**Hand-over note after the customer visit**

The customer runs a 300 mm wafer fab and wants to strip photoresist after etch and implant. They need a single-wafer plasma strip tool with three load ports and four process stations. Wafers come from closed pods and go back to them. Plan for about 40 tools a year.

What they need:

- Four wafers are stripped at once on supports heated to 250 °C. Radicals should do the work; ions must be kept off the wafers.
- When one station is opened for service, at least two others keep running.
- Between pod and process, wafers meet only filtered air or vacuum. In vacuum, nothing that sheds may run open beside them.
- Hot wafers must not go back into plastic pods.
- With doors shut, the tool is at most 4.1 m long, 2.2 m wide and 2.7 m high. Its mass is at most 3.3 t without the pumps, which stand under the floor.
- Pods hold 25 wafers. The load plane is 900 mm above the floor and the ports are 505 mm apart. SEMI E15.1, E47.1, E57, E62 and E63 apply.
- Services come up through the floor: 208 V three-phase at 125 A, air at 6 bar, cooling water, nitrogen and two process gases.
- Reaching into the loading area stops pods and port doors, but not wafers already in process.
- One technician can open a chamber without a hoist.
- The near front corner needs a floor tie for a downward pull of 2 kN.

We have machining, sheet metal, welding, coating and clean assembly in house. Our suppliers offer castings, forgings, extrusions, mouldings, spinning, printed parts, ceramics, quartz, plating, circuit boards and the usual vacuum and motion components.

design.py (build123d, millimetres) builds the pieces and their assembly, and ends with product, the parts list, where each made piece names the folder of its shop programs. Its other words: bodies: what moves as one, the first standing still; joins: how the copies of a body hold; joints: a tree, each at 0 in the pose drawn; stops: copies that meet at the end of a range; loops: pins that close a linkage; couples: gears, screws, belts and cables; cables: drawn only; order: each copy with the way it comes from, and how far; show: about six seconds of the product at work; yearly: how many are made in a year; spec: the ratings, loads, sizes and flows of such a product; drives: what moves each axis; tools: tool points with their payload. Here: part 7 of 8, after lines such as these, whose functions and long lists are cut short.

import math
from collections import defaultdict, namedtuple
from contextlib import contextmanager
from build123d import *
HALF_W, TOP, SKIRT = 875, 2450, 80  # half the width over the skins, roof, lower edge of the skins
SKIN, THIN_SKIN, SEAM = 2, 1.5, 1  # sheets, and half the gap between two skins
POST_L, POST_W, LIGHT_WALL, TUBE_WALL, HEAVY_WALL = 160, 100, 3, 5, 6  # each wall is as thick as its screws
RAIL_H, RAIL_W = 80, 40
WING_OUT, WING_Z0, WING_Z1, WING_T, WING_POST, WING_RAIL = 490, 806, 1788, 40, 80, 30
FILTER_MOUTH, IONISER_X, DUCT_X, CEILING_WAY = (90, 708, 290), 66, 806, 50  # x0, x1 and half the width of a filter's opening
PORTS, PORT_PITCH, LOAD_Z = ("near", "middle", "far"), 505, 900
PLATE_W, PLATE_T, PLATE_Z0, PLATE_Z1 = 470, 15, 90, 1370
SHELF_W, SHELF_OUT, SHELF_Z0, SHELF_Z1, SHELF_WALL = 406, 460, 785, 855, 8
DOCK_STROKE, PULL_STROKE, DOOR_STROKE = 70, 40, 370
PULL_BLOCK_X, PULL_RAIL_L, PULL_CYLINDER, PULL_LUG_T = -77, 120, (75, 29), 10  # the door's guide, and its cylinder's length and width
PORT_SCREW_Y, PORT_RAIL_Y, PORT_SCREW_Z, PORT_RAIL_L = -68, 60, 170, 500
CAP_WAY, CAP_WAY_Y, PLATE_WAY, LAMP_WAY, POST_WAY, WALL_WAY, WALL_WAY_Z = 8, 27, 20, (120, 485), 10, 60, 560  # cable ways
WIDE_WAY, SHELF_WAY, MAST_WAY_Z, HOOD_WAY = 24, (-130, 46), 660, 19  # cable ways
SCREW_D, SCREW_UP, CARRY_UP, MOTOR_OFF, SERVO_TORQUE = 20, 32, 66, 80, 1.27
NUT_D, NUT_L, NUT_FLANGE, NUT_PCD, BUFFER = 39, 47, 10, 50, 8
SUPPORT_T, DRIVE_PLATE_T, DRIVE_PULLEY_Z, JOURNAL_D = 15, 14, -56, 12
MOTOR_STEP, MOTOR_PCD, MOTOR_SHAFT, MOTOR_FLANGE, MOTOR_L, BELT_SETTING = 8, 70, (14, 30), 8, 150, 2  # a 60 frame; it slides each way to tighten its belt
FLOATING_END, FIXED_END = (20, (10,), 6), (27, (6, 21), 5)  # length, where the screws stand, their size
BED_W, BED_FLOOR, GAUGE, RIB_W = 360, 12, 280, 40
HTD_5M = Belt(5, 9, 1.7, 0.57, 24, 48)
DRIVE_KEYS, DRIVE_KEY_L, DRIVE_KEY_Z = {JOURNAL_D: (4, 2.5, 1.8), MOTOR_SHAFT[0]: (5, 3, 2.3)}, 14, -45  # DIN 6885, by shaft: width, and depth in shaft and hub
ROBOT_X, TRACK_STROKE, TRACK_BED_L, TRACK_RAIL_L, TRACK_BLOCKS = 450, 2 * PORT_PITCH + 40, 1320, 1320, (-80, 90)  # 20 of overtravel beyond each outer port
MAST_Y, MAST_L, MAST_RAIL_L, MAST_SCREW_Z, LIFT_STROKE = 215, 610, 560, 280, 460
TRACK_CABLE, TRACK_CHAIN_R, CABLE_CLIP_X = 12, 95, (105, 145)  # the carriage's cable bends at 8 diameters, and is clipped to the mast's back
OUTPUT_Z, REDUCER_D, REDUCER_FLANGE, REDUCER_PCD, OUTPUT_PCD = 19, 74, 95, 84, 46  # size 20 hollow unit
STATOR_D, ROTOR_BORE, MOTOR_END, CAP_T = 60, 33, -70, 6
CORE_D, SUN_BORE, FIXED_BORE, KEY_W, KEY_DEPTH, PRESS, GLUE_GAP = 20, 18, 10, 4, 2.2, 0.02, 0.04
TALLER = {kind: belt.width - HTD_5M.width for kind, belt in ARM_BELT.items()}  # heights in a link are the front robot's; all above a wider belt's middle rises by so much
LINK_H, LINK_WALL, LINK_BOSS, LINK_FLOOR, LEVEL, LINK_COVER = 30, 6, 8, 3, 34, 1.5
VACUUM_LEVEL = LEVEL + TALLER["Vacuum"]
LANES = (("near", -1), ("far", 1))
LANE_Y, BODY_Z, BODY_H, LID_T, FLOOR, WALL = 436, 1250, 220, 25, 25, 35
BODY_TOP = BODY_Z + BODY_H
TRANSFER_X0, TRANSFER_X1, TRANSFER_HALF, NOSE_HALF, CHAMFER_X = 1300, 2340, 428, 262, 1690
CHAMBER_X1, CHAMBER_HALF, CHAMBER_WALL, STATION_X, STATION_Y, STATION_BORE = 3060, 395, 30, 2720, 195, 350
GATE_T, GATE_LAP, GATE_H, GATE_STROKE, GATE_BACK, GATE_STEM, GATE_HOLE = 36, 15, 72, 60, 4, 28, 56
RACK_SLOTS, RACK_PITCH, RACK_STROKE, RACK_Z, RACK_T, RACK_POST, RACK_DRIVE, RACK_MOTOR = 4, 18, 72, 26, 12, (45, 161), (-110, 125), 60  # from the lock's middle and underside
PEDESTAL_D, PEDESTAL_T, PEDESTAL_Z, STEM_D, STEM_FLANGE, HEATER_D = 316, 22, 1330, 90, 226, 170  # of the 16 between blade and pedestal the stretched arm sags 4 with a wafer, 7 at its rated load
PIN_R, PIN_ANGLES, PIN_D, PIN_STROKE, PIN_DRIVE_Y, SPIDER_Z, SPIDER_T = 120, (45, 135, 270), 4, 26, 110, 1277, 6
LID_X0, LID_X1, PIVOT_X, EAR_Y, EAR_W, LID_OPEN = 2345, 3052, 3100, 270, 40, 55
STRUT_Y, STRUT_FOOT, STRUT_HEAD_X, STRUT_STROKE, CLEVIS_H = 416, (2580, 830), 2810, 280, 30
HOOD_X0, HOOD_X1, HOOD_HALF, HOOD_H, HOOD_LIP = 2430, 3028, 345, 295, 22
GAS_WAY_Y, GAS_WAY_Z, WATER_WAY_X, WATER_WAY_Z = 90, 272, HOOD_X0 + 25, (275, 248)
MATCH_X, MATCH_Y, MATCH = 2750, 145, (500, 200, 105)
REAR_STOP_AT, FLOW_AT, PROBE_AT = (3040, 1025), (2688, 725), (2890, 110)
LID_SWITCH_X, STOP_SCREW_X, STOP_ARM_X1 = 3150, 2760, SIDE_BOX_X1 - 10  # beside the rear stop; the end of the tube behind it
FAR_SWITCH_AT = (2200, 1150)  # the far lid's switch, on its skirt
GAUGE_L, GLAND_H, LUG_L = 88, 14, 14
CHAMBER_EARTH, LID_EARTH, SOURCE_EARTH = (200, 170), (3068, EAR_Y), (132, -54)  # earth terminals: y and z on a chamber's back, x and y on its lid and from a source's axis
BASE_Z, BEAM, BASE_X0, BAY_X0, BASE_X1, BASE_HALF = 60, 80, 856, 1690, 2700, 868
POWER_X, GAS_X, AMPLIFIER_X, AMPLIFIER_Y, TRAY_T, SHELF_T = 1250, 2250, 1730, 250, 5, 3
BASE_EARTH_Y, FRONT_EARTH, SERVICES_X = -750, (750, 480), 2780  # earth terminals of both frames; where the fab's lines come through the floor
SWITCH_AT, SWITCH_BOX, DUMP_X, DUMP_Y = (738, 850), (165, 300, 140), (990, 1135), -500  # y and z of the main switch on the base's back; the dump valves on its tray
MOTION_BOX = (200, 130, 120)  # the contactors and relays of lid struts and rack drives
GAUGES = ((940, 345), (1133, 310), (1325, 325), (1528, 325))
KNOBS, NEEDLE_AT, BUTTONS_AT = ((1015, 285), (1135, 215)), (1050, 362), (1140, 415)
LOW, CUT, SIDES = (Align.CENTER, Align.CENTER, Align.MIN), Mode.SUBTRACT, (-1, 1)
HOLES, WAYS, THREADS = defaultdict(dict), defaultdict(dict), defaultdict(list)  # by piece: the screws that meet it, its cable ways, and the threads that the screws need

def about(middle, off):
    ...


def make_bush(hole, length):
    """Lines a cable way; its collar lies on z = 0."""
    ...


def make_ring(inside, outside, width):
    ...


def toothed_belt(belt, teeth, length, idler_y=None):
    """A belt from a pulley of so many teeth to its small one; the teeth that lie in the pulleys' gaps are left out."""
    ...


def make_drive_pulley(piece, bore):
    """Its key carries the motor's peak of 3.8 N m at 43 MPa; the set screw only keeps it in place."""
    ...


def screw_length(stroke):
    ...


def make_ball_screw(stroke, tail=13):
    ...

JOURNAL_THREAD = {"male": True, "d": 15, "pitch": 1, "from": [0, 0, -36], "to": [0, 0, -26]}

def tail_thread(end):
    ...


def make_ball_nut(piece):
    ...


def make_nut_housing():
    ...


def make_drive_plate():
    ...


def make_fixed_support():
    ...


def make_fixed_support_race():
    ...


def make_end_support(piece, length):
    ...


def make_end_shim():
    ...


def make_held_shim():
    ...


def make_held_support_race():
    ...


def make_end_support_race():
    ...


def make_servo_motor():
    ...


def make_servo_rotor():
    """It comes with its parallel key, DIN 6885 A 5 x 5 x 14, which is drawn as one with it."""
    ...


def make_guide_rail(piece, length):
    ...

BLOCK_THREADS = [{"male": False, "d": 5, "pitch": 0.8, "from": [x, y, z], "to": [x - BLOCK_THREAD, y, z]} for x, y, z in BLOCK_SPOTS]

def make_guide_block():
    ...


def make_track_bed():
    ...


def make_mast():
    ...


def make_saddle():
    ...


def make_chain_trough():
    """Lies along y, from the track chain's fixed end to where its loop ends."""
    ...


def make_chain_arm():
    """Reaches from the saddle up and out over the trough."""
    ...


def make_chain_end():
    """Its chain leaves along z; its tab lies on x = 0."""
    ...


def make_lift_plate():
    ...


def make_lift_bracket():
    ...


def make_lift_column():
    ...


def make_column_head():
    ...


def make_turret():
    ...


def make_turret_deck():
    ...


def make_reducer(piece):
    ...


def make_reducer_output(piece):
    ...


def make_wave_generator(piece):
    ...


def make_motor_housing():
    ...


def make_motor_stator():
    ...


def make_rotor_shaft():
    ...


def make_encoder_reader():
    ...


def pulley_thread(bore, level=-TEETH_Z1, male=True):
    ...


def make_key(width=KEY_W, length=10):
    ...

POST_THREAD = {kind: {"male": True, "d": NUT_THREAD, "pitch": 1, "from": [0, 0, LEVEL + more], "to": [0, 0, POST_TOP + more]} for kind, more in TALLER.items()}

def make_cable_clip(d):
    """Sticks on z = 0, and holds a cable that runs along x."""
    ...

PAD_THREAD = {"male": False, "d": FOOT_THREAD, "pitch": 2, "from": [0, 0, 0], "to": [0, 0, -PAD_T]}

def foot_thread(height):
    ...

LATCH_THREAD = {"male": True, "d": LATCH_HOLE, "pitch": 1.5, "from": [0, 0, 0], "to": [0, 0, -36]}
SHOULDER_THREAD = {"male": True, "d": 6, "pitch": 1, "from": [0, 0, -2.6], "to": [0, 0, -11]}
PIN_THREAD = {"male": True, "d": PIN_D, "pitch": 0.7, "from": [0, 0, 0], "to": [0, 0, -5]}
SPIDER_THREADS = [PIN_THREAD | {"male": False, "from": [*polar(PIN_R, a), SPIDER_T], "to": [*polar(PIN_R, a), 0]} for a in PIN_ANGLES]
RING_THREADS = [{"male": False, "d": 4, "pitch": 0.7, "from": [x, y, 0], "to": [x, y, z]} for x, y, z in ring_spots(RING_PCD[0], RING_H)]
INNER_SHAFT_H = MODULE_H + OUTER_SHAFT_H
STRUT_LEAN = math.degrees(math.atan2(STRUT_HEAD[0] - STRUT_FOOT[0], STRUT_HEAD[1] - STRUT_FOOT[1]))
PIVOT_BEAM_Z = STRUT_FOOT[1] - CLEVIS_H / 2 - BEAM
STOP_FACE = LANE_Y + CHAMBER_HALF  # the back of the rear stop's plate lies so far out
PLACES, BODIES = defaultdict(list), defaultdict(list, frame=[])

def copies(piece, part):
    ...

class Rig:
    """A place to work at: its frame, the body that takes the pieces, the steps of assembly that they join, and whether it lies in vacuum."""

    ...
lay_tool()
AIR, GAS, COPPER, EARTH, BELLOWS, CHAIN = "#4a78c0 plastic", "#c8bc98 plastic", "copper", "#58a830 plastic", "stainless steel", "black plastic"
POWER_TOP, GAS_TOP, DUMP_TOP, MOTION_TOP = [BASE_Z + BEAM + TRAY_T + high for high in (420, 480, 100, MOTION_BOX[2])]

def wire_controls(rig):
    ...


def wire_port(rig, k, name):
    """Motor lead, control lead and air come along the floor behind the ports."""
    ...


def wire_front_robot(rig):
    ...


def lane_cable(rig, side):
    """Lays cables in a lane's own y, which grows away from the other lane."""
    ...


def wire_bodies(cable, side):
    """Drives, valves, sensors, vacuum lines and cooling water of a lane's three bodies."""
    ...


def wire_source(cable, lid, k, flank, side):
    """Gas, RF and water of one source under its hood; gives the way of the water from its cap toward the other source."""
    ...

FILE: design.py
def wire_lane(rig, name, side):
    cable, lid, top, links = lane_cable(rig, side), "lid " + name, BODY_TOP + LID_T, []
    wire_bodies(cable, side)
    lug_y, lug_z = LANE_Y + side * CHAMBER_EARTH[0], BODY_Z + CHAMBER_EARTH[1] - LUG_L
    cable(5, (POWER_X + 60, 330, POWER_TOP), (POWER_X + 60, 330, 648), (CHAMBER_X1 + 25, 330, 648), (CHAMBER_X1 + 25, 330, 1130), (CHAMBER_X1 + 25, lug_y, 1130), (CHAMBER_X1 + 25, lug_y, lug_z), (CHAMBER_X1 + 2, lug_y, lug_z), finish=EARTH)
    strap_x, strap_y = LID_EARTH[0] + LUG_L, LANE_Y + side * LID_EARTH[1]
    cable(5, (CHAMBER_X1 + 2, lug_y, lug_z), (CHAMBER_X1 + 90, lug_y, lug_z + 10), (CHAMBER_X1 + 90, lug_y, top + 30), lid, (strap_x, strap_y, top + 40), (strap_x, strap_y, top + 2), finish=EARTH)
    switch_x, hole, behind = HOOD_X1 - SKIN - 17, LANE_Y - GAS_WAY_Y + 5.5, PIVOT_X + 50
    cable(4, (POWER_X + 100, 52, POWER_TOP), (POWER_X + 100, 52, 668), (behind, 52, 668), (behind, hole, 1100), (behind, hole, top - 60), lid, (PIVOT_X, hole, top + 100), (PIVOT_X, hole, top + GAS_WAY_Z),
          (switch_x - 20, hole, top + GAS_WAY_Z), (switch_x, LANE_Y, top + 120), (switch_x, LANE_Y, top + 14))  # the hood's switch
    for k, flank in enumerate(SIDES):
        y, generator = LANE_Y + flank * STATION_Y, (BAY_X0 + BASE_X1) / 2 + flank * 210
        cable(8, (POWER_X + 150, 230 + 15 * k, POWER_TOP), (POWER_X + 150, 230 + 15 * k, 680), (STATION_X + 60, 230 + 15 * k, 680), (STATION_X + 60, y - 30, 960), (STATION_X, y, 1100), (STATION_X, y, PEDESTAL_Z))
        cable(16, (POWER_X + 250, 430, 340 + 40 * k), (1600, 430, 340 + 40 * k), (1700, 450, 340 + 40 * k), (generator - 100, 450, 340 + 40 * k), (generator - 100, BASE_HALF - 328, 340 + 40 * k))
        cable(14, (generator, 400, 350), (generator, BASE_HALF - 328, 350))  # the generator's water
        strut, label = Vector(STRUT_FOOT[0], LANE_Y + flank * STRUT_Y, STRUT_FOOT[1]) + (Rot(0, STRUT_LEAN, 0) * Pos(-18, 0, 70)).position, "ab"[flank * side > 0]
        cable(6, (AMPLIFIER_X + 30, 16 + 12 * k, MOTION_TOP), (AMPLIFIER_X + 30, 16 + 12 * k, 700), (2480, 100 + 12 * k, 700), (2480, strut.Y - flank * 110, 820), (strut.X - 60, strut.Y, 820), (strut.X - 60, strut.Y, strut.Z), f"strut {name} {label}", tuple(strut))
        # RF comes up between the chambers and arches over to a match.
        x = 2362 + 30 * k
        riser = [(generator + 100, BASE_HALF - 328, 370), (generator + 100, 510, 370), (generator + 100, 460 + 25 * k, 420), (generator + 100, 470 + 25 * k, 560), (generator + 100, 460, 720 + 30 * k), (x, 200, 760 + 30 * k), (x, 14, 900), (x, 14, 1100), (x, 14, BODY_TOP - 20)]
        arches = ([(x, 60, 1660), (x + 3, 235, 1790), lid, (2380, 450, 1845), (2430, 690, 1862), (2600, 790, 1850), (2850, 785, 1842), (2950, 700, 1915), (2965, 450, 1960), (2965, 330, 1970), (2965, LANE_Y - MATCH_Y, 1925), (2965, LANE_Y - MATCH_Y, top + HOOD_H + MATCH[2])],
                  [(x, 75, 1635), (x, 250, 1760), lid, (2396, 460, 1812), (2440, 570, 1832), (MATCH_X - MATCH[0] / 2 + 3, LANE_Y + MATCH_Y, 1835)])
        cable(20, *riser, *arches[k], sweeping=True)
        links.append(wire_source(cable, lid, k, flank, side))
        inlet, face = top + WATER_WAY_Z[k], LANE_Y + HOOD_HALF + 24  # the lid's water hangs down the outer side
        cable(16, lid, (WATER_WAY_X, face, inlet), (WATER_WAY_X, face + 10, inlet), (2440, 850, inlet - 35), (2400 - 16 * k, 870, 1600), "frame", (2345 - 18 * k, 888, 1450), (2325 - 18 * k, 888, 1270), (2390 - 18 * k, 888, 1050), (2470 - 22 * k, 870, 900),
              (2480 - 22 * k, 800, 780), (2480 - 22 * k, 560, 760), (2480 - 22 * k, 370, 720), (2480 - 22 * k, 350, GAS_TOP), sweeping=True)
    cable(8, lid, *links[0], *links[1][::-1], finish=AIR)  # from cap to cap
    cable(18, lid, (HOOD_X1, 760, 1760), (3110, 790, 1735), (3170, 810, 1640), "frame", (3100, 818, 1550), (2810, 818, 1545), (2520, 850, 1510), (2400, 888, 1470), (2364, 890, 1380), (2362, 890, 1200), (2440, 890, 1020), (2505, 865, 900),
          (2510, 790, 760), (2300, 560, 660), (1900, 440, 660), (POWER_X + 200, 380, 660), (POWER_X + 170, 380, POWER_TOP), sweeping=True)
    cable(6, lid, (MATCH_X - 220, LANE_Y + MATCH_Y + MATCH[1] / 2, 1820), (2520, 790, 1810), (2610, 800, 1700), (2720, 800, 1620), (PROBE_AT[0] - 115, 800, top + PROBE_AT[1]), finish=GAS, sweeping=True)


def wire_tool():
    rig = Rig()
    wire_controls(rig)
    wire_front_robot(rig)
    for k, name in enumerate(PORTS):
        wire_port(rig, k, name)
    for name, side in LANES:
        wire_lane(rig, name, side)
    (out, supply), glands = about(SWITCH_AT[0], 40), SWITCH_AT[1] - SWITCH_BOX[1] / 2  # mains, with its earth
    rig.cable(36, (SERVICES_X, supply, 0), (SERVICES_X, supply, glands))
    rig.cable(36, (SERVICES_X, out, glands), (SERVICES_X, out, 450), (SERVICES_X, 470, 450), (SERVICES_X, 470, 200), (1700, 470, 200), (1600, 400, 200), (POWER_X + 250, 400, 200))
    for k, (d, finish) in enumerate(((12, AIR), (10, GAS), (8, BELLOWS), (8, BELLOWS), (25, "black rubber"))):  # air, nitrogen, two process gases, and water in
        rig.cable(d, (SERVICES_X, 160 + 40 * k, 0), (SERVICES_X, 160 + 40 * k, 300), (GAS_X + 310, 160 + 40 * k, 300), finish=finish)
    (x, z), turn = FLOW_AT, -740  # all water leaves through the flow switch
    rig.cable(25, (GAS_X + 310, -340, 520), (x + 50, -340, 520), (x + 50, -560, z + 30), (x + 50, turn + 10, z + 30), (x - 20, turn - 40, z + 30), (x - 20, -BASE_HALF, z + 30))
    rig.cable(25, (x + 24, -BASE_HALF, z + 30), (x + 24, turn - 50, z + 30), (SERVICES_X, -680, z + 30), (SERVICES_X, -560, 600), (SERVICES_X, -560, 0))
    rig.cable(5, (POWER_X + 100, -295, POWER_TOP), (POWER_X + 100, -295, 635), (x + 35, -295, 635), (x + 35, -780, z - 25), (x + 35, -BASE_HALF, z - 25))
    beam_top, (x, y) = PIVOT_BEAM_Z + BEAM, FRONT_EARTH
    rig.cable(5, (POWER_X + 60, -345, POWER_TOP), (POWER_X + 60, -345, 670), (2440, -345, 670), (2500, -600, 700), (2500, BASE_EARTH_Y, 860), (STRUT_FOOT[0], BASE_EARTH_Y + LUG_L, 880), (STRUT_FOOT[0], BASE_EARTH_Y + LUG_L, beam_top + 2), finish=EARTH)
    rig.cable(5, (POWER_X - 250, 436, 520), (930, 436, 520), (900, 436, WALL_WAY_Z + 16), (DUCT_X, 436, WALL_WAY_Z + 16), (x, y + LUG_L, 400), (x, y + LUG_L, SKIRT + RAIL_H + 2), finish=EARTH)
    for k, (x, z) in enumerate((*GAUGES, NEEDLE_AT, BUTTONS_AT, *KNOBS)):
        y = -600 + 8 * k
        rig.cable(6, (x, -BASE_HALF, z), (x, y, z), (1600, y, 260 + 8 * k), (1880, -470, 260 + 8 * k), (1880, -380 + 10 * k, 260 + 8 * k), (GAS_X - 310, -380 + 10 * k, 260 + 8 * k), finish=AIR)
    rig.cable(8, (POWER_X + 250, 0, 400), (GAS_X - 310, 0, 400))
    # Each regulator feeds a dump valve, whose coil hangs on the stop board through the power box.
    (x0, z0), (x1, z1) = KNOBS
    rig.cable(8, (x0, -BASE_HALF, z0), (x0, DUMP_Y, z0), (x0, DUMP_Y, DUMP_TOP), finish=AIR)
    rig.cable(8, (x1, -BASE_HALF, z1), (x1, DUMP_Y - 30, z1), finish=AIR)
    rig.cable(8, (DUMP_X[1] + 45, DUMP_Y, z1), (1860, DUMP_Y, z1 + 30), (1860, -200, z1 + 30), (GAS_X - 310, -200, z1 + 30), finish=AIR)
    for x in DUMP_X:
        rig.cable(5, (x + 30, -450, 200), (x + 30, DUMP_Y + 30, 200))
    # The motion contactor's 24 V with the bus, its coils' lead from the stop loop, and both lid switches; the rear stop
    for d, y in ((10, -30), (5, 30)):
        rig.cable(d, (POWER_X + 250, y, 200), (AMPLIFIER_X - MOTION_BOX[1] / 2, y, 200))
    (x, z), level, face = FAR_SWITCH_AT, 810, -STOP_FACE - SKIN
    rig.cable(5, (AMPLIFIER_X, 75, MOTION_TOP), (AMPLIFIER_X, 75, level), (x, 75, level), (x, 780, level), (x, 780, z), (x, LANE_Y + TRANSFER_HALF + SKIN, z))
    rig.cable(5, (AMPLIFIER_X, -75, MOTION_TOP), (AMPLIFIER_X, -75, 632), (1880, -270, 632), (LID_SWITCH_X + 15, -270, 632), (LID_SWITCH_X + 15, -600, REAR_STOP_AT[1]), (LID_SWITCH_X, -700, REAR_STOP_AT[1]), (LID_SWITCH_X, face, REAR_STOP_AT[1]))
    x, z = REAR_STOP_AT
    rig.cable(5, (POWER_X + 100, -280, POWER_TOP), (POWER_X + 100, -280, 645), (x, -280, 645), (x, -700, z), (x, face, z))


wire_tool()

SHOW = [
    {"move": {**{"clamp " + name: 90 for name in PORTS}, "key near a": 90, "key near b": 90, "chamber gate near back": GATE_BACK, "chamber gate far back": GATE_BACK}, "seconds": 0.5},
    {"move": {"door pull near": PULL_STROKE, "dock far": DOCK_STROKE, "track": -PORT_PITCH, "swing far": -12.2, "chamber gate near": GATE_STROKE, "chamber gate far": GATE_STROKE}, "seconds": 1},
    {"move": {"door lift near": -DOOR_STROKE, "lift": 40, "swing near": 12.2, "stretch far": 72.6}, "seconds": 1},
    {"move": {"reach lower": 64, "stretch near": 72.6, "pins far a": PIN_STROKE}, "seconds": 1},
    {"move": {"reach lower": 0, "stretch near": 0, "stretch far": 0, "lock gate far back": GATE_BACK, "transfer gate near back": GATE_BACK}, "seconds": 1},
    {"move": {"track": LANE_Y, "lift": 434, "turn": 180, "lock gate far": GATE_STROKE, "swing near": 180, "chamber gate near": 0, "chamber gate far": 0}, "seconds": 1.5},
    {"move": {"reach upper": 66.7, "pins far a": 0, "transfer gate near": GATE_STROKE, "rack near": 2 * RACK_PITCH, "chamber gate near back": 0, "chamber gate far back": 0}, "seconds": 1},
]

AL, AL_SHEET, STEEL, STEEL_SHEET, STAINLESS = "aluminium 6061-T6", "aluminium 5052-H32", "mild steel S235", "steel DC01", "stainless steel 304"
ANODISED, BLACK_ANODISED, BARE, WHITE, GREY, BLACK = "anodised aluminium", "black anodised", None, "#f0f1f5 paint", "#8e9694 paint", "#1c1e20 paint"
GATE_UNIT = "L-motion slit valve air actuator, bore 63, lift 60, then 4 onto the seat, latching, with a shouldered stem 44, bellows, flange seal and end sensors"
STANDARDS = {"Cap screw": "ISO4762 {}", "Vented cap screw": "ISO4762 {} vented", "Button screw": "ISO7380 {}", "Vented button screw": "ISO7380 {} vented", "Set screw": "ISO4026 {}",
             "Threaded rod": "ROD {}", "Hex nut": "ISO4032 {}", "Thin nut": "ISO4035 {}", "Dowel": "ISO2338 {}"}


def made(folder, material, finish):
    return {"folder": folder, "material": material, "finish": finish or ("stainless steel" if material == STAINLESS else "aluminium")}


def bought(name, material, finish, grams):
    return {"bought": name, "material": material, "finish": finish, "grams": grams}


PIECES = {
    "Nut housing": made("nut_housing", AL, ANODISED),
    "Drive plate": made("drive_plate", AL, ANODISED),
    "End shim": made("end_shim", AL_SHEET, BARE),
    "Held shim": made("held_shim", AL_SHEET, BARE),
    "Track bed": made("track_bed", AL, ANODISED),
    "Mast": made("mast", AL, ANODISED),
    "Saddle": made("saddle", AL, ANODISED),
    "Chain trough": made("chain_trough", STEEL_SHEET, WHITE),
    "Chain arm": made("chain_arm", STEEL, WHITE),
    "Lift plate": made("lift_plate", AL, ANODISED),
    "Lift bracket": made("lift_bracket", AL, ANODISED),
    "Lift column": made("lift_column", AL, ANODISED),
    "Column head": made("column_head", AL, BLACK_ANODISED),
    "Turret": made("turret", AL, ANODISED),
    "Turret deck": made("turret_deck", AL, BLACK_ANODISED),
    "Motor housing": made("motor_housing", AL, ANODISED),
    "Rotor shaft": made("rotor_shaft", STAINLESS, BARE),
    "Motor cap": made("motor_cap", AL, ANODISED),
    "Core tube": made("core_tube", STAINLESS, BARE) | {"threads": [pulley_thread(SUN_BORE, OUTPUT_Z)]},
    "Front upper arm": made("front_upper_arm", AL, ANODISED),
    "Front forearm": made("front_forearm", AL, ANODISED),
    "Vacuum upper arm": made("vacuum_upper_arm", AL, BARE),
    "Vacuum forearm": made("vacuum_forearm", AL, BARE),
    "Front upper arm cover": made("front_upper_arm_cover", AL_SHEET, ANODISED),
    "Front forearm cover": made("front_forearm_cover", AL_SHEET, ANODISED),
    "Vacuum upper arm cover": made("vacuum_upper_arm_cover", AL_SHEET, BARE),
    "Vacuum forearm cover": made("vacuum_forearm_cover", AL_SHEET, BARE),
    "Elbow post": made("elbow_post", STAINLESS, BARE) | {"threads": [POST_THREAD["Front"], pulley_thread(FIXED_BORE, LEVEL)]},
    "Wrist post": made("wrist_post", STAINLESS, BARE) | {"threads": [POST_THREAD["Front"]]},
    "Vacuum elbow post": made("vacuum_elbow_post", STAINLESS, BARE) | {"threads": [POST_THREAD["Vacuum"], pulley_thread(FIXED_BORE, VACUUM_LEVEL + TALLER["Vacuum"])]},
    "Elbow hub": made("elbow_hub", AL, BARE),
    "Wrist hub": made("wrist_hub", AL, BARE),
    "Sun pulley": made("sun_pulley", AL, BARE),
    "Elbow pulley": made("elbow_pulley", AL, BARE),
    "Vacuum elbow hub": made("vacuum_elbow_hub", AL, BARE),
    "Vacuum wrist hub": made("vacuum_wrist_hub", AL, BARE),
    "Vacuum sun pulley": made("vacuum_sun_pulley", AL, BARE),
    "Vacuum elbow pulley": made("vacuum_elbow_pulley", AL, BARE),
    "Big band clamp": made("big_band_clamp", STAINLESS, BARE),
    "Small band clamp": made("small_band_clamp", STAINLESS, BARE),
    "Lower hand": made("lower_hand", AL, BLACK_ANODISED),
    "Vacuum hand": made("vacuum_hand", AL, BARE),
    "Upper hand riser": made("upper_hand_riser", AL, BLACK_ANODISED),
    "Upper hand": made("upper_hand", AL, BLACK_ANODISED),
    "Port plate": made("port_plate", AL, WHITE),
    "Port bezel": made("port_bezel", "rubber EPDM", "#3c4444 plastic"),
    "Port shelf": made("port_shelf", AL, "#a9afb0 paint"),
    "Port cover": made("port_cover", STEEL_SHEET, WHITE),
    "Dock plate": made("dock_plate", AL, BLACK_ANODISED),
    "Pod pin": made("pod_pin", STAINLESS, BARE),
    "Door carriage": made("door_carriage", AL, ANODISED),
    "Door arm": made("door_arm", AL, ANODISED),
    "Pull lug": made("pull_lug", AL, ANODISED),
    "Door post": made("door_post", AL, ANODISED),
    "Chain post": made("chain_post", AL, ANODISED),
    "Port door": made("port_door", AL, ANODISED),
    "Door cover": made("door_cover", AL_SHEET, ANODISED),
    "Latch key": made("latch_key", STAINLESS, BARE),
    "Port board": made("port_board", "FR4", "green"),
    "Stop board": made("stop_board", "FR4", "green"),
    "Near front post": made("near_front_post", STEEL, WHITE),
    "Far front post": made("far_front_post", STEEL, WHITE),
    "Near rear post": made("near_rear_post", STEEL, WHITE),
    "Far rear post": made("far_rear_post", STEEL, WHITE),
    "Front rail": made("front_rail", STEEL, WHITE),
    "Rear rail": made("rear_rail", STEEL, WHITE),
    "Side rail": made("side_rail", STEEL, WHITE),
    "Port strut": made("port_strut", STEEL, WHITE),
    "Cross tube": made("cross_tube", STEEL, WHITE),
    "Foot pad": made("foot_pad", STEEL, GREY) | {"threads": [PAD_THREAD]},
    "Floor grille": made("floor_grille", STAINLESS, BARE),
    "Ceiling": made("ceiling", AL_SHEET, ANODISED),
    "Control deck": made("control_deck", STEEL, WHITE),
    "Top cover": made("top_cover", STEEL_SHEET, WHITE),
    "Intake panel": made("intake_panel", STEEL_SHEET, WHITE),
    "Fascia": made("fascia", STEEL_SHEET, WHITE),
    "Roof": made("roof", STEEL_SHEET, WHITE),
    "Rear wall": made("rear_wall", STEEL_SHEET, WHITE),
    "Rear strip": made("rear_strip", STEEL_SHEET, WHITE),
    "Top strip": made("top_strip", STEEL_SHEET, WHITE),
    "Far panel": made("far_panel", STEEL_SHEET, WHITE),
    "Display panel": made("display_panel", STEEL_SHEET, WHITE),
    "Service panel": made("service_panel", STEEL_SHEET, WHITE),
    "Plinth": made("plinth", STEEL_SHEET, WHITE),
    "Panel stiffener": made("panel_stiffener", STEEL, WHITE),
    "Upper door": made("upper_door", STEEL_SHEET, WHITE),
    "Upper window": made("upper_window", "acrylic", "#39400f plastic"),
    "Service window": made("service_window", "acrylic", "#23262c plastic"),
    "Box hood": made("box_hood", STEEL_SHEET, WHITE),
    "Box cheek": made("box_cheek", STEEL_SHEET, WHITE),
    "Box tab": made("box_tab", STEEL_SHEET, WHITE),
    "Box flap": made("box_flap", STEEL_SHEET, WHITE),
    "Box window": made("box_window", "acrylic", "#39400f plastic"),
    "Anchor": made("anchor", STEEL, WHITE),
    "Anchor gusset": made("anchor_gusset", STEEL, WHITE),
    "Wing post": made("wing_post", STEEL, WHITE),
    "Far wing post": made("far_wing_post", STEEL, WHITE),
    "Wing strap": made("wing_strap", STEEL, WHITE),
    "Wing root": made("wing_root", STEEL, WHITE),
    "Wing rail": made("wing_rail", STEEL, WHITE),
    "Pane tab": made("pane_tab", STEEL, "#7c8288 paint"),
    "Wing pane": made("wing_pane", "acrylic", "clear"),
    "Lock body": made("lock_body", AL, BARE),
    "Lock lid": made("lock_lid", AL, BARE),
    "Transfer body": made("transfer_body", AL, BARE),
    "Transfer lid": made("transfer_lid", AL, BARE),
    "Viewport pane": made("viewport_pane", "acrylic", "#34383c plastic"),
    "Viewport frame": made("viewport_frame", AL, BARE),
    "Service flange": made("service_flange", AL, BARE),
    "Round cover": made("round_cover", AL, BARE),
    "Chamber body": made("chamber_body", AL, BARE),
    "Narrow gate": made("narrow_gate", AL, BARE),
    "Wide gate": made("wide_gate", AL, BARE),
    "Pin spider": made("pin_spider", AL, BARE) | {"threads": SPIDER_THREADS},
    "Rack ring": made("rack_ring", AL, BARE),
    "Rack post": made("rack_post", AL, BARE),
    "Cooling plate": made("cooling_plate", AL, BARE),
    "Pedestal": made("pedestal", AL, BARE),
    "Heater stem": made("heater_stem", STAINLESS, BARE),
    "Liner": made("liner", AL_SHEET, "hard anodised aluminium"),
    "Drive case": made("drive_case", AL, ANODISED),
    "Drive base": made("drive_base", AL, ANODISED),
    "Drive cap": made("drive_cap", AL, ANODISED),
    "Vacuum can": made("vacuum_can", STAINLESS, BARE),
    "Rotor hub": made("rotor_hub", AL, BARE),
    "Outer shaft": made("outer_shaft", STAINLESS, BARE),
    "Inner shaft": made("inner_shaft", STAINLESS, BARE) | {"threads": [pulley_thread(SUN_BORE, INNER_SHAFT_H + TALLER["Vacuum"])]},
    "Chamber lid": made("chamber_lid", AL, BARE),
    "Cooling hoop": made("cooling_hoop", "copper", "copper"),
    "Lid hinge": made("lid_hinge", AL, BARE),
    "Clevis": made("clevis", AL, BARE),
    "Grid": made("grid", AL_SHEET, BARE),
    "Shield": made("shield", AL_SHEET, BARE),
    "Coil": made("coil", "copper", "silver"),
    "First comb": made("first_comb", "PTFE", "white plastic"),
    "Second comb": made("second_comb", "PTFE", "white plastic"),
    "Third comb": made("third_comb", "PTFE", "white plastic"),
    "Gas cap": made("gas_cap", AL, BARE),
    "Cap clamp": made("cap_clamp", AL_SHEET, BARE),
    "Source hood": made("source_hood", AL_SHEET, "#d2d5d8 paint"),
    "Hood side": made("hood_side", AL_SHEET, "#d2d5d8 paint"),
    "Fan box": made("fan_box", AL_SHEET, "#cfd3d6 paint"),
    "Cross sill": made("cross_sill", STEEL, GREY),
    "Pivot beam": made("pivot_beam", STEEL, GREY),
    "Stop stay": made("stop_stay", STEEL, GREY),
    "Stop arm": made("stop_arm", STEEL, GREY),
    "Switch plate": made("switch_plate", STEEL, GREY),
    "Front sill": made("front_sill", STEEL, GREY),
    "Rear sill": made("rear_sill", STEEL, GREY),
    "Column": made("column", STEEL, GREY),
    "Girder": made("girder", STEEL, GREY),
    "Bearer": made("bearer", STEEL, GREY),
    "Bay post": made("bay_post", STEEL, GREY),
    "Bay rail": made("bay_rail", STEEL, GREY),
    "Panel post": made("panel_post", STEEL, GREY),
    "Side panel": made("side_panel", STEEL_SHEET, GREY),
    "Bay panel": made("bay_panel", STEEL_SHEET, GREY),
    "Step panel": made("step_panel", STEEL_SHEET, GREY),
    "Grille": made("grille", STEEL_SHEET, BLACK),
    "Generator tray": made("generator_tray", STEEL, GREY),
    "Gauge panel": made("gauge_panel", STEEL_SHEET, BLACK),
    "Blank panel": made("blank_panel", STEEL_SHEET, BLACK),
    "Shelf": made("shelf", STEEL_SHEET, "#6f777a paint"),
    "Near skirt": made("near_skirt", STEEL_SHEET, GREY),
    "Far skirt": made("far_skirt", STEEL_SHEET, GREY),
    "Side box": made("side_box", STEEL_SHEET, "#9fa9a6 paint"),
    "Stop plate": made("stop_plate", STEEL_SHEET, BLACK),
    "Base tray": made("base_tray", STEEL, BLACK),
    "Cap bush": bought("rubber cable bush 8 x 6", "rubber", "black rubber", 0.3),
    "Plate bush": bought("rubber cable bush 20 x 15", "rubber", "black rubber", 2),
    "Wall bush": bought("rubber cable bush 60 x 2", "rubber", "black rubber", 3),
    "Post bush": bought("rubber cable bush 10 x 100", "rubber", "black rubber", 4),
    "Wing bush": bought("rubber cable bush 10 x 140", "rubber", "black rubber", 5),
    "Tube bush": bought("rubber cable bush 10 x 3", "rubber", "black rubber", 0.3),
    "Shelf bush": bought("rubber cable bush 24 x 8", "rubber", "black rubber", 1),
    "Mast bush": bought("rubber cable bush 24 x 12", "rubber", "black rubber", 2),
    "Hood bush": bought("rubber cable bush 19 x 2", "rubber", "black rubber", 1),
    "Ceiling bush": bought("membrane cable entry 50 x 2, pierced for its cables", "rubber", "black rubber", 6),
    "Drive belt": bought("timing belt HTD 280-5M, 9 wide", "rubber", "black rubber", 10) | {"flexible": True},
    "Drive pulley": bought("timing pulley HTD 5M, 24 teeth, bore 12 with keyway 4", "aluminium", "aluminium", 35) | {"threads": THREADS["Drive pulley"]},
    "Motor pulley": bought("timing pulley HTD 5M, 24 teeth, bore 14 with keyway 5", "aluminium", "aluminium", 35) | {"threads": THREADS["Motor pulley"]},
    "Drive key": bought("parallel key DIN 6885 A 4 x 4 x 14", "steel", "bright steel", 1.7),
    "Track screw": bought("ball screw and nut 20 x 20, thread 1113 long, with keyway", "bearing steel", "bright steel", 2740) | {"threads": [JOURNAL_THREAD, tail_thread(screw_length(TRACK_STROKE))]},
    "Lift screw": bought("ball screw and nut 20 x 10, thread 523 long, with keyway", "bearing steel", "bright steel", 1330) | {"threads": [JOURNAL_THREAD]},
    "Door screw": bought("ball screw and nut 20 x 10, thread 433 long, with keyway", "bearing steel", "bright steel", 1120) | {"threads": [JOURNAL_THREAD]},
    "Track nut": bought("ball screw and nut 20 x 20, thread 1113 long, with keyway", "bearing steel", "grey steel", 382),
    "Lift nut": bought("ball screw and nut 20 x 10, thread 523 long, with keyway", "bearing steel", "grey steel", 382),
    "Door nut": bought("ball screw and nut 20 x 10, thread 433 long, with keyway", "bearing steel", "grey steel", 382),
    "Fixed support": bought("ball screw support unit FK15, angular contact pair with lock nut", "steel", "blackened steel", 330),
    "Fixed support race": bought("ball screw support unit FK15, angular contact pair with lock nut", "bearing steel", "bright steel", 90) | {"threads": [JOURNAL_THREAD | {"male": False}]},
    "End support": bought("ball screw support unit BF15 with ball bearing", "steel", "blackened steel", 380),
    "Held support": bought("ball screw support unit BK15, angular contact pair with lock nut", "steel", "blackened steel", 520),
    "Held support race": bought("ball screw support unit BK15, angular contact pair with lock nut", "bearing steel", "bright steel", 70) | {"threads": [tail_thread(0) | {"male": False}]},
    "End support race": bought("ball screw support unit BF15 with ball bearing", "bearing steel", "bright steel", 20),
    "Buffer": bought("urethane stop ring 25 x 36 x 8", "rubber", "#c8a030 plastic", 5),
    "Servo motor": bought("AC servo motor 400 W 48 V, 1.27 N m, 3000 rpm, with keyed shaft, spring-applied brake and absolute encoder", "aluminium", "black paint", 1350),
    "Servo rotor": bought("AC servo motor 400 W 48 V, 1.27 N m, 3000 rpm, with keyed shaft, spring-applied brake and absolute encoder", "steel", "bright steel", 350),
    "Track rail": bought("profile rail and carriage 20, 1320 long", "bearing steel", "ground steel", 2920),
    "Lift rail": bought("profile rail and carriage 20, 560 long", "bearing steel", "ground steel", 1240),
    "Door rail": bought("profile rail and carriage 20, 500 long", "bearing steel", "ground steel", 1110),
    "Track block": bought("profile rail and carriage 20, 1320 long", "bearing steel", "ground steel", 300) | {"threads": BLOCK_THREADS},
    "Lift block": bought("profile rail and carriage 20, 560 long", "bearing steel", "ground steel", 300) | {"threads": BLOCK_THREADS},
    "Door block": bought("profile rail and carriage 20, 500 long", "bearing steel", "ground steel", 300) | {"threads": BLOCK_THREADS},
    "Pull rail": bought("profile rail and carriage 20, 120 long, tapped from below", "bearing steel", "ground steel", 270) | {"threads": THREADS["Pull rail"]},
    "Pull block": bought("profile rail and carriage 20, 120 long, tapped from below", "bearing steel", "ground steel", 300) | {"threads": BLOCK_THREADS},
    "Chain end": bought("end bracket with tie-down comb for a clean-room energy chain 20", "PA6", "black plastic", 8),
    "Lead clip": bought("self-adhesive cable clip for 3 mm", "PA6", "white plastic", 0.5),
    "Cable clip": bought("self-adhesive cable clip for 12 mm", "PA6", "black plastic", 2),
    "Turn reducer": bought("strain wave gearbox 95 x 51 with output bearing, 100 to 1, 40 N m, bore 21", "alloy steel", "grey steel", 938),
    "Arm reducer": bought("strain wave gearbox 95 x 51 with output bearing, 50 to 1, 25 N m, bore 21", "alloy steel", "grey steel", 938),
    "Turn reducer output": bought("strain wave gearbox 95 x 51 with output bearing, 100 to 1, 40 N m, bore 21", "bearing steel", "bright steel", 276) | {"threads": THREADS["Turn reducer output"]},
    "Arm reducer output": bought("strain wave gearbox 95 x 51 with output bearing, 50 to 1, 25 N m, bore 21", "bearing steel", "bright steel", 276) | {"threads": THREADS["Arm reducer output"]},
    "Turn wave generator": bought("strain wave gearbox 95 x 51 with output bearing, 100 to 1, 40 N m, bore 21", "alloy steel", "bright steel", 120) | {"threads": THREADS["Turn wave generator"]},
    "Arm wave generator": bought("strain wave gearbox 95 x 51 with output bearing, 50 to 1, 25 N m, bore 21", "alloy steel", "bright steel", 120) | {"threads": THREADS["Arm wave generator"]},
    "Motor stator": bought("frameless torque motor 60 x 10, bore 33, 0.5 N m, 48 V 5.5 A", "laminated silicon steel", "copper", 140),
    "Motor rotor": bought("frameless torque motor 60 x 10, bore 33, 0.5 N m, 48 V 5.5 A", "steel ring with neodymium magnets", "nickel", 54),
    "Encoder ring": bought("magnetic encoder ring and reader 51, bore 33, absolute 17 bit, with a non-volatile 16 bit turn counter", "steel", "nickel", 50),
    "Encoder reader": bought("magnetic encoder ring and reader 51, bore 33, absolute 17 bit, with a non-volatile 16 bit turn counter", "aluminium", "black plastic", 12) | {"threads": THREADS["Encoder reader"]},
    "Key": bought("parallel key DIN 6885 A 4 x 4 x 10", "steel", "bright steel", 1),
    "Sun pulley nut": bought("slotted lock nut M16 x 1", "stainless steel", "stainless steel", 10) | {"threads": [pulley_thread(SUN_BORE, male=False)]},
    "Elbow pulley nut": bought("slotted lock nut M8 x 1", "stainless steel", "stainless steel", 6) | {"threads": [pulley_thread(FIXED_BORE, male=False)]},
    "Pulley flange": bought("flange for a timing pulley, 31 x 52 x 1.5", "aluminium", "aluminium", 5),
    "Servo amplifier": bought("four-axis servo amplifier 48 V, 15 A an axis and 35 A at peak, with brake output and safe torque off", "aluminium", "black paint", 3200),
    "Front belt": bought("timing belt HTD 625-5M, 9 wide", "rubber", "black rubber", 22) | {"flexible": True},
    "Vacuum belt": bought("endless steel belt 16 x 0.08, 827.5 long, bare 301 high-yield strip, butt welded, edges rounded, two holes 4.1, cleaned for vacuum", "stainless spring steel 301", "stainless steel", 8) | {"flexible": True},
    "Idler": bought("flanged eccentric belt idler 20 x 11, throw 3, on a hybrid ball bearing with vacuum grease", "stainless steel", "stainless steel", 32),
    "Vacuum idler": bought("eccentric belt idler 40 x 18, throw 3, with a plain aluminium roller on two hybrid ball bearings with vacuum grease", "stainless steel", "stainless steel", 90),
    "Hybrid bearing 6802 inner": bought("hybrid ball bearing 15 x 24 x 5 (6802), C3, stainless rings, ceramic balls, PFPE vacuum grease", "stainless steel 440C", "ground steel", 3),
    "Hybrid bearing 6802 outer": bought("hybrid ball bearing 15 x 24 x 5 (6802), C3, stainless rings, ceramic balls, PFPE vacuum grease", "stainless steel 440C", "ground steel", 4),
    "Bearing spacer": bought("ground spacer sleeve 15 x 17.5 x 8.9", "stainless steel", "ground steel", 4),
    "Preload nut": bought("precision lock nut M14 x 1", "stainless steel", "stainless steel", 9) | {"threads": [POST_THREAD["Front"] | {"male": False, "from": [0, 0, 1], "to": [0, 0, 6]}]},
    "Front blade": bought("alumina end effector for 300 mm wafers, 456 long", "alumina", "#ece6d8 plastic", 310),
    "Vacuum blade": bought("alumina end effector for 300 mm wafers, 656 long, 4 thick", "alumina", "#ece6d8 plastic", 604),
    "Wafer": bought("silicon wafer 300 mm", "silicon", "#6a7088 plastic", 128) | {"prop": True},
    "Lamp bar": bought("load port indicator bar 24 V 1 W, eight lamps, with brass thread inserts", "ABS", "#2c2c44 plastic", 90) | {"threads": THREADS["Lamp bar"]},
    "Dock slide": bought("guided air cylinder with slide table, twin 12 mm pistons, stroke 70, with spring-applied rod lock of 500 N and end sensors", "aluminium", "aluminium", 1050),
    "Pull cylinder": bought("compact air cylinder, bore 16, stroke 45, on feet, with end sensors", "aluminium", "aluminium", 150),
    "Dock table": bought("guided air cylinder with slide table, twin 12 mm pistons, stroke 70, with spring-applied rod lock of 500 N and end sensors", "stainless steel", "stainless steel", 600) | {"threads": THREADS["Dock table"]},
    "Pull rod": bought("compact air cylinder, bore 16, stroke 45, on feet, with end sensors", "stainless steel", "stainless steel", 35) | {"threads": THREADS["Pull rod"]},
    "Mapper": bought("reflective laser wafer mapping sensor 24 V 1 W", "aluminium", "black paint", 120),
    "Seat sensor": bought("flush capacitive proximity sensor 8 x 20, 24 V", "stainless steel", "stainless steel", 6),
    "Key actuator": bought("rotary vane air actuator, 90 degrees, 1.5 N m at 6 bar, with end sensors", "aluminium", "aluminium", 110),
    "Key spindle": bought("rotary vane air actuator, 90 degrees, 1.5 N m at 6 bar, with end sensors", "steel", "bright steel", 30),
    "Board spacer": bought("nylon spacer 3.2 x 6 x 10", "PA6", "white plastic", 0.3),
    "Valve block": bought("manifold of four 5/2 solenoid valves 24 V 1 W, 4 mm push-in ports", "aluminium", "#d0d4d8 plastic", 410),
    "Pod shell": bought("wafer pod (FOUP) for 25 wafers of 300 mm", "PC", "pale green clear", 3000) | {"prop": True},
    "Pod flange": bought("wafer pod (FOUP) for 25 wafers of 300 mm", "PC", "black plastic", 150) | {"prop": True},
    "Pale pod flange": bought("wafer pod (FOUP) for 25 wafers of 300 mm", "PC", "white plastic", 150) | {"prop": True},
    "Pod door": bought("door of a wafer pod (FOUP)", "PC", "#dfe6e0 plastic", 1100) | {"prop": True},
    "Base foot": bought("levelling foot M16 x 73, base 80, 1500 kg", "steel", "zinc steel", 450) | {"threads": [foot_thread(SKIRT)]},
    "Deck bush": bought("oval rubber cable bush 90 x 60 x 4", "rubber", "black rubber", 5),
    "Fan filter": bought("fan-filter unit 24 V 90 W, ULPA U15, 680 x 620", "aluminium", "aluminium", 17000) | {"threads": THREADS["Fan filter"]},
    "Ioniser": bought("ioniser bar 24 V 12 W, 1200 long", "ABS", "#30343a plastic", 1300),
    "Computer": bought("industrial computer 24 V 120 W with EtherCAT master", "steel", "black paint", 11000),
    "Drive supply": bought("enclosed power supply 208 V three-phase to 48 V 105 A, 5000 W", "aluminium", "aluminium", 10000),
    "Logic supply": bought("enclosed power supply 208 V to 24 V 40 A, 1000 W", "aluminium", "aluminium", 2900),
    "Fuse block": bought("fused distribution block, four 48 V branches to 63 A and nine 24 V branches to 20 A", "PA6", "#8c9094 plastic", 1200),
    "Cover switch": bought("coded non-contact safety switch 24 V, with its self-adhesive target", "PBT-GF30", "#c02018 plastic", 30),
    "Door amplifier": bought("three-axis servo amplifier 48 V, 15 A an axis and 35 A at peak, with three brake outputs and safe torque off", "aluminium", "black paint", 1700),
    "Track amplifier": bought("servo amplifier 48 V, 15 A and 35 A at peak, with brake output and safe torque off", "aluminium", "black paint", 900),
    "Pull cup": bought("flush pull 18 x 90, self-adhesive", "ABS", "#585c62 plastic", 12),
    "Hinge leaf": bought("surface hinge 76 x 55, black zinc", "zinc", "black paint", 60),
    "Hinge flap": bought("surface hinge 76 x 55, black zinc", "zinc", "black paint", 50),
    "Latch barrel": bought("quarter-turn latch M22 with wing knob, grip 42", "zinc", "black paint", 45) | {"threads": [LATCH_THREAD]},
    "Latch knob": bought("quarter-turn latch M22 with wing knob, grip 42", "zinc", "black paint", 35) | {"threads": THREADS["Latch knob"]},
    "Latch cam": bought("cam for a quarter-turn latch, 60 long", "steel", "zinc steel", 25),
    "Latch nut": bought("hex lock nut M22 x 1.5", "steel", "zinc steel", 10) | {"threads": [LATCH_THREAD | {"male": False, "to": [0, 0, -4]}]},
    "Display": bought("room pressure monitor 24 V 2 W with keypad and brass thread inserts", "ABS", "#3a3e46 plastic", 300) | {"threads": THREADS["Display"]},
    "Display glass": bought("room pressure monitor 24 V 2 W with keypad and brass thread inserts", "glass", "#4c7a40 plastic", 15),
    "Stop guard": bought("emergency stop station with guard ring, two contacts 24 V 2 A", "PC", "#f0b000 plastic", 110) | {"threads": THREADS["Stop guard"]},
    "Stop button": bought("emergency stop station with guard ring, two contacts 24 V 2 A", "PC", "#d01818 plastic", 30),
    "Tower": bought("signal tower 24 V 4 W on a wall bracket, three lamps", "aluminium", "#d4d7db paint", 620),
    "Amber lamp": bought("signal tower 24 V 4 W on a wall bracket, three lamps", "PC", "#f06010 plastic", 40),
    "Green lamp": bought("signal tower 24 V 4 W on a wall bracket, three lamps", "PC", "#108868 plastic", 40),
    "Red lamp": bought("signal tower 24 V 4 W on a wall bracket, three lamps", "PC", "#b01018 plastic", 40),
    "Box hinge leaf": bought("friction hinge 50 x 36, 1 N m, black zinc", "zinc", "black paint", 20),
    "Box hinge flap": bought("friction hinge 50 x 36, 1 N m, black zinc", "zinc", "black paint", 18),
    "Flap pull": bought("finger pull 40, tapped M3", "aluminium", "aluminium", 12) | {"threads": THREADS["Flap pull"]},
    "Control breaker": bought("lockable circuit breaker 208 V 25 A, three poles", "PA6", "#30343a plastic", 600),
    "Main switch": bought("enclosed main breaker 208 V 125 A, three poles, with a handle for three padlocks", "steel", "#8c9094 paint", 5200),
    "Dump valve": bought("monitored 3/2 safety exhaust valve 24 V 2 W, with soft start", "aluminium", "#d0d4d8 plastic", 900),
    "Wing cap": bought("ribbed tube plug 80 x 40 x 3", "PP", "#e8eaee plastic", 14),
    "Beam plug": bought("ribbed tube plug 80 x 80 x 6", "PP", "#8e9694 plastic", 30),
    "Light curtain": bought("safety light curtain 24 V 4 W, 778 long, field 718, two outputs, sender or receiver", "aluminium", "black paint", 520),
    "Lock seal": bought("O-ring FKM 510 x 5", "rubber FKM", "black rubber", 58),
    "Transfer seal": bought("O-ring FKM 1045 x 5", "rubber FKM", "black rubber", 118),
    "Chamber seal": bought("O-ring FKM 870 x 5", "rubber FKM", "black rubber", 98),
    "Narrow joint seal": bought("O-ring FKM 340 x 5", "rubber FKM", "black rubber", 39),
    "Wide joint seal": bought("O-ring FKM 495 x 5", "rubber FKM", "black rubber", 56),
    "Viewport seal": bought("O-ring FKM 173 x 5", "rubber FKM", "black rubber", 20),
    "Shoulder screw": bought("shoulder screw 8 x 20, M6, ISO 7379, A2", "stainless steel", "stainless steel", 15) | {"threads": [SHOULDER_THREAD]},
    "Disc spring stack": bought("five disc springs DIN 2093 A 16 x 8.2 x 0.9 in series, free height 6.25", "spring steel", "blackened steel", 5),
    "Short handle": bought("bridge handle 140 for M6, 1.5 kN", "PA6-GF30", "black plastic", 85),
    "Long handle": bought("bridge handle 320 for M6, 1 kN", "aluminium", BLACK_ANODISED, 290),
    "Narrow gate seal": bought("O-ring FKM 245 x 5, 60 Shore", "rubber FKM", "black rubber", 28),
    "Wide gate seal": bought("O-ring FKM 400 x 5, 60 Shore", "rubber FKM", "black rubber", 45),
    "Exhaust seal": bought("O-ring FKM 80 x 5", "rubber FKM", "black rubber", 10),
    "Gate cylinder": bought(GATE_UNIT, "aluminium", "aluminium", 2600),
    "Gate piston": bought(GATE_UNIT, "aluminium", "aluminium", 750),
    "Gate stem": bought(GATE_UNIT, "stainless steel 17-4PH", "stainless steel", 2400) | {"threads": THREADS["Gate stem"]},
    "Pin cylinder": bought("guided pin lift air actuator, bore 16, stroke 26, with bellows, flange seal and end sensors", "aluminium", "aluminium", 480),
    "Pin stem": bought("guided pin lift air actuator, bore 16, stroke 26, with bellows, flange seal and end sensors", "stainless steel", "stainless steel", 110) | {"threads": THREADS["Pin stem"]},
    "Rack drive": bought("guided wafer indexer, stepper and lead screw 24 V 2 A, 150 N, stroke 72, with driver, bellows and flange seal", "aluminium", "aluminium", 1100),
    "Rack stem": bought("guided wafer indexer, stepper and lead screw 24 V 2 A, 150 N, stroke 72, with driver, bellows and flange seal", "stainless steel", "stainless steel", 260) | {"threads": THREADS["Rack stem"]},
    "Lift pin": bought("alumina lift pin 4 x 68 with hexagon collar and M4 stud", "alumina", "#ece6d8 plastic", 4) | {"threads": [PIN_THREAD]},
    "Heater": bought("mica heating plate 208 V 1500 W with thermocouple, thermostat and thermal fuse", "mica", "#b8a888 plastic", 230),
    "Stem seal": bought("O-ring FKM 70 x 3.5", "rubber FKM", "black rubber", 4),
    "Pedestal seal": bought("O-ring FFKM 180 x 3.5", "rubber FFKM", "black rubber", 10),
    "Feedthrough": bought("hermetic cable feedthrough 8 x 20, epoxy-sealed round its lead", "stainless steel", "stainless steel", 6),
    "Drive seal": bought("O-ring FKM 120 x 3.5", "rubber FKM", "black rubber", 7),
    "Torque stator": bought("frameless torque motor 150 x 70, bore 98, 25 N m, 48 V 9 A, for a 0.8 mm can", "laminated silicon steel", "copper", 4300),
    "Torque rotor": bought("frameless torque motor 150 x 70, bore 98, 25 N m, 48 V 9 A, for a 0.8 mm can", "steel ring with samarium-cobalt magnets", "nickel", 1350),
    "Vacuum encoder ring": bought("magnetic encoder ring and reader 76, bore 60, absolute 20 bit, for vacuum", "steel", "nickel", 130),
    "Vacuum encoder reader": bought("magnetic encoder ring and reader 76, bore 60, absolute 20 bit, for vacuum", "stainless steel", "stainless steel", 25) | {"threads": THREADS["Vacuum encoder reader"]},
    "Roller outer ring": bought("bolted crossed roller bearing 35 x 95 x 15, vacuum grease", "bearing steel", "ground steel", 400),
    "Roller inner ring": bought("bolted crossed roller bearing 35 x 95 x 15, vacuum grease", "bearing steel", "ground steel", 220) | {"threads": RING_THREADS},
    "Hybrid bearing 6804 inner": bought("hybrid ball bearing 20 x 32 x 7 (6804), C4, stainless rings, ceramic balls, PFPE vacuum grease", "stainless steel 440C", "ground steel", 8),
    "Hybrid bearing 6804 outer": bought("hybrid ball bearing 20 x 32 x 7 (6804), C4, stainless rings, ceramic balls, PFPE vacuum grease", "stainless steel 440C", "ground steel", 10),
    "Strut tube": bought("inline linear actuator 24 V 3 A, 1500 N, stroke 280, self-locking", "stainless steel", "#b4b0a0 paint", 1900),
    "Strut rod": bought("inline linear actuator 24 V 3 A, 1500 N, stroke 280, self-locking", "stainless steel", "stainless steel", 700),
    "Quartz tube": bought("fused quartz tube 190 x 174 x 240, ends and seats ground", "glass", "clear", 2400),
    "Tube seal": bought("O-ring FFKM 178.5 x 3.5", "rubber FFKM", "black rubber", 10),
    "RF probe": bought("RF voltage and current probe 13.56 MHz, 24 V", "aluminium", "#9a9c98 paint", 900),
    "Match": bought("automatic RF matching network 13.56 MHz 5 kW", "aluminium", "#e6e6ea paint", 8500) | {"threads": THREADS["Match"]},
    "Fan": bought("axial fan 120 x 38, 24 V 10 W", "PBT-GF30", "black plastic", 250),
    "Chamber valve": bought("ISO-F 63 angle valve, air to open, with bellows", "stainless steel", "stainless steel", 5200),
    "Roughing valve": bought("ISO-KF 40 angle valve with vent port, air to open, with bellows", "aluminium", "aluminium", 1100),
    "Centring ring": bought("ISO-KF 40 centring ring with FKM seal", "stainless steel", "stainless steel", 18),
    "Flange claw": bought("ISO-KF claw clamp for a base plate", "aluminium", "aluminium", 8),
    "Wafer sensor": bought("reflective wafer sensor 24 V 1 W, with sight glass and flange seal", "aluminium", "black paint", 70),
    "Vent switch": bought("atmosphere switch 24 V 1 W, with flange seal", "aluminium", "#d8dadc paint", 380),
    "Water coupling": bought("twin dry-break water coupling 10 mm, with contact", "stainless steel", "stainless steel", 190),
    "RF feedthrough": bought("PTFE feed-through insulator 50 x 39 for 6 mm tube, 20 kV", "PTFE", "white plastic", 170),
    "Hood knob": bought("mushroom knob 32, with a brass thread M5", "PA6", "black plastic", 16) | {"threads": THREADS["Hood knob"]},
    "Skirt pull": bought("bar handle 215, tapped M4", "aluminium", "aluminium", 70) | {"threads": THREADS["Skirt pull"]},
    "Vacuum gauge": bought("vacuum gauge 24 V 2 W, Pirani and capacitance, with flange seal", "stainless steel", "stainless steel", 220),
    "Cold plate": bought("tubed water cold plate 80 x 120 x 12, 1 kW", "aluminium", "aluminium", 380),
    "Gas gland": bought("quarter-inch face-seal gland on a two-bolt flange, with flange seal", "stainless steel", "stainless steel", 40),
    "Earth lug": bought("earth terminal M5 with toothed washer, two ways", "copper", "tin", 6),
    "Throttle": bought("ISO-F 63 throttling butterfly valve 24 V 20 W, with pressure controller", "stainless steel", "stainless steel", 3400),
    "Generator": bought("RF generator 13.56 MHz 5 kW, 208 V three-phase, water-cooled", "steel", "#35646c paint", 22000) | {"threads": THREADS["Generator"]},
    "Standoff": bought("aluminium spacer 6.6 x 16 x 72.5", "aluminium", "aluminium", 33),
    "Flow switch": bought("water flow switch 24 V with manifold", "PA6", "#d8d8d0 plastic", 700),
    "Gauge": bought("panel pressure gauge 63, 0 to 10 bar, back entry", "steel", "#e4e6e4 paint", 140) | {"threads": THREADS["Gauge"]},
    "Regulator": bought("panel pressure regulator, 0.5 to 8 bar, with push-lock knob", "PA6", "#7468b8 plastic", 260) | {"threads": THREADS["Regulator"]},
    "Needle valve": bought("panel needle valve, quarter inch", "stainless steel", "stainless steel", 120) | {"threads": THREADS["Needle valve"]},
    "Button strip": bought("strip of five toggle air valves", "aluminium", "#c8ccd0 paint", 250) | {"threads": THREADS["Button strip"]},
    "Power box": bought("power distribution box 208 V three-phase 125 A, with contactor, branch fuses and heater relays", "steel", "#3a3e40 paint", 75000),
    "Gas box": bought("gas and water panel with eight mass flow controllers, branch flow switches, 32 pilot valves 24 V and their sensor and gauge inputs, in an exhausted box", "stainless steel", "#3a3e40 paint", 60000),
    "Handler amplifier": bought("two-axis servo amplifier 48 V, 25 A an axis, with safe torque off", "aluminium", "black paint", 1600),
    "Motion contactor": bought("safety contactor unit 24 V 20 A, two monitored contactors in series, with six reversing relays", "steel", "#8c9094 paint", 1900),
    "Lid switch": bought("hold-to-run switch raise-off-lower, two channels 24 V 2 A, in a case with brass threads", "PC", "#2a2c2e plastic", 70) | {"threads": THREADS["Lid switch"]},
    **{piece: {"bought": STANDARDS[kind].format(size), "finish": "stainless steel"} for piece in PLACES for kind, _, size in [piece.rpartition(" ")] if kind in STANDARDS},
}

if __name__ == "__main__":
    assembly = Compound(children=[
        *copies("Cap bush", make_bush(CAP_WAY, CAP_T)),  # Cap bush
        *copies("Plate bush", make_bush(PLATE_WAY, PLATE_T)),  # Plate bush
        *copies("Wall bush", make_bush(WALL_WAY, SKIN)),  # Wall bush
        *copies("Post bush", make_bush(POST_WAY, POST_W)),  # Post bush
        *copies("Wing bush", make_bush(POST_WAY, POST_W + WING_T)),  # Wing bush
        *copies("Tube bush", make_bush(POST_WAY, LIGHT_WALL)),  # Tube bush
        *copies("Shelf bush", make_bush(WIDE_WAY, SHELF_WALL)),  # Shelf bush
        *copies("Mast bush", make_bush(WIDE_WAY, BED_FLOOR)),  # Mast bush
        *copies("Hood bush", make_bush(HOOD_WAY, SKIN)),  # Hood bush
        *copies("Ceiling bush", make_bush(CEILING_WAY, SKIN)),  # Ceiling bush
        *copies("Drive belt", toothed_belt(HTD_5M, HTD_5M.small, MOTOR_OFF)),  # Drive belt
        *copies("Drive pulley", make_drive_pulley("Drive pulley", JOURNAL_D)),  # Drive pulley
        *copies("Motor pulley", make_drive_pulley("Motor pulley", MOTOR_SHAFT[0])),  # Motor pulley
        *copies("Drive key", make_key(DRIVE_KEYS[JOURNAL_D][0], DRIVE_KEY_L)),  # Drive key
        *copies("Track screw", make_ball_screw(TRACK_STROKE, 38)),  # Track screw
        *copies("Lift screw", make_ball_screw(LIFT_STROKE)),  # Lift screw
        *copies("Door screw", make_ball_screw(DOOR_STROKE)),  # Door screw
        *copies("Track nut", make_ball_nut("Track nut")),  # Track nut
        *copies("Lift nut", make_ball_nut("Lift nut")),  # Lift nut
        *copies("Door nut", make_ball_nut("Door nut")),  # Door nut
        *copies("Nut housing", make_nut_housing()),  # Nut housing
        *copies("Drive plate", make_drive_plate()),  # Drive plate
        *copies("Fixed support", make_fixed_support()),  # Fixed support
        *copies("Fixed support race", make_fixed_support_race()),  # Fixed support race
        *copies("End support", make_end_support("End support", FLOATING_END[0])),  # End support
        *copies("Held support", make_end_support("Held support", FIXED_END[0])),  # Held support
        *copies("End shim", make_end_shim()),  # End shim
        *copies("Held shim", make_held_shim()),  # Held shim
        *copies("Held support race", make_held_support_race()),  # Held support race
        *copies("End support race", make_end_support_race()),  # End support race
        *copies("Buffer", make_ring(25, 36, BUFFER)),  # Buffer
        *copies("Servo motor", make_servo_motor()),  # Servo motor
        *copies("Servo rotor", make_servo_rotor()),  # Servo rotor
        *copies("Track rail", make_guide_rail("Track rail", TRACK_RAIL_L)),  # Track rail
        *copies("Lift rail", make_guide_rail("Lift rail", MAST_RAIL_L)),  # Lift rail
        *copies("Door rail", make_guide_rail("Door rail", PORT_RAIL_L)),  # Door rail
        *copies("Pull rail", make_guide_rail("Pull rail", PULL_RAIL_L)),  # Pull rail
        *copies("Track block", make_guide_block()),  # Track block
        *copies("Lift block", make_guide_block()),  # Lift block
        *copies("Door block", make_guide_block()),  # Door block
        *copies("Pull block", make_guide_block()),  # Pull block
        *copies("Track bed", make_track_bed()),  # Track bed
        *copies("Mast", make_mast()),  # Mast
        *copies("Saddle", make_saddle()),  # Saddle
        *copies("Chain trough", make_chain_trough()),  # Chain trough
        *copies("Chain arm", make_chain_arm()),  # Chain arm
        *copies("Chain end", make_chain_end()),  # Chain end
        *copies("Lead clip", make_cable_clip(3)),  # Lead clip
        *copies("Cable clip", make_cable_clip(TRACK_CABLE)),  # Cable clip
        *copies("Lift plate", make_lift_plate()),  # Lift plate
        *copies("Lift bracket", make_lift_bracket()),  # Lift bracket
        *copies("Lift column", make_lift_column()),  # Lift column
        *copies("Column head", make_column_head()),  # Column head
        *copies("Turret", make_turret()),  # Turret
        *copies("Turret deck", make_turret_deck()),  # Turret deck

        *copies("Turn reducer", make_reducer("Turn reducer")),  # Turn reducer
        *copies("Arm reducer", make_reducer("Arm reducer")),  # Arm reducer
        *copies("Turn reducer output", make_reducer_output("Turn reducer output")),  # Turn reducer output
        *copies("Arm reducer output", make_reducer_output("Arm reducer output")),  # Arm reducer output
        *copies("Turn wave generator", make_wave_generator("Turn wave generator")),  # Turn wave generator
        *copies("Arm wave generator", make_wave_generator("Arm wave generator")),  # Arm wave generator
        *copies("Motor housing", make_motor_housing()),  # Motor housing
        *copies("Motor stator", make_motor_stator()),  # Motor stator
        *copies("Motor rotor", make_ring(ROTOR_BORE, 41.8, 14)),  # Motor rotor
        *copies("Rotor shaft", make_rotor_shaft()),  # Rotor shaft
        *copies("Encoder ring", make_ring(ROTOR_BORE, 51, 6)),  # Encoder ring
        *copies("Encoder reader", make_encoder_reader()),  # Encoder reader
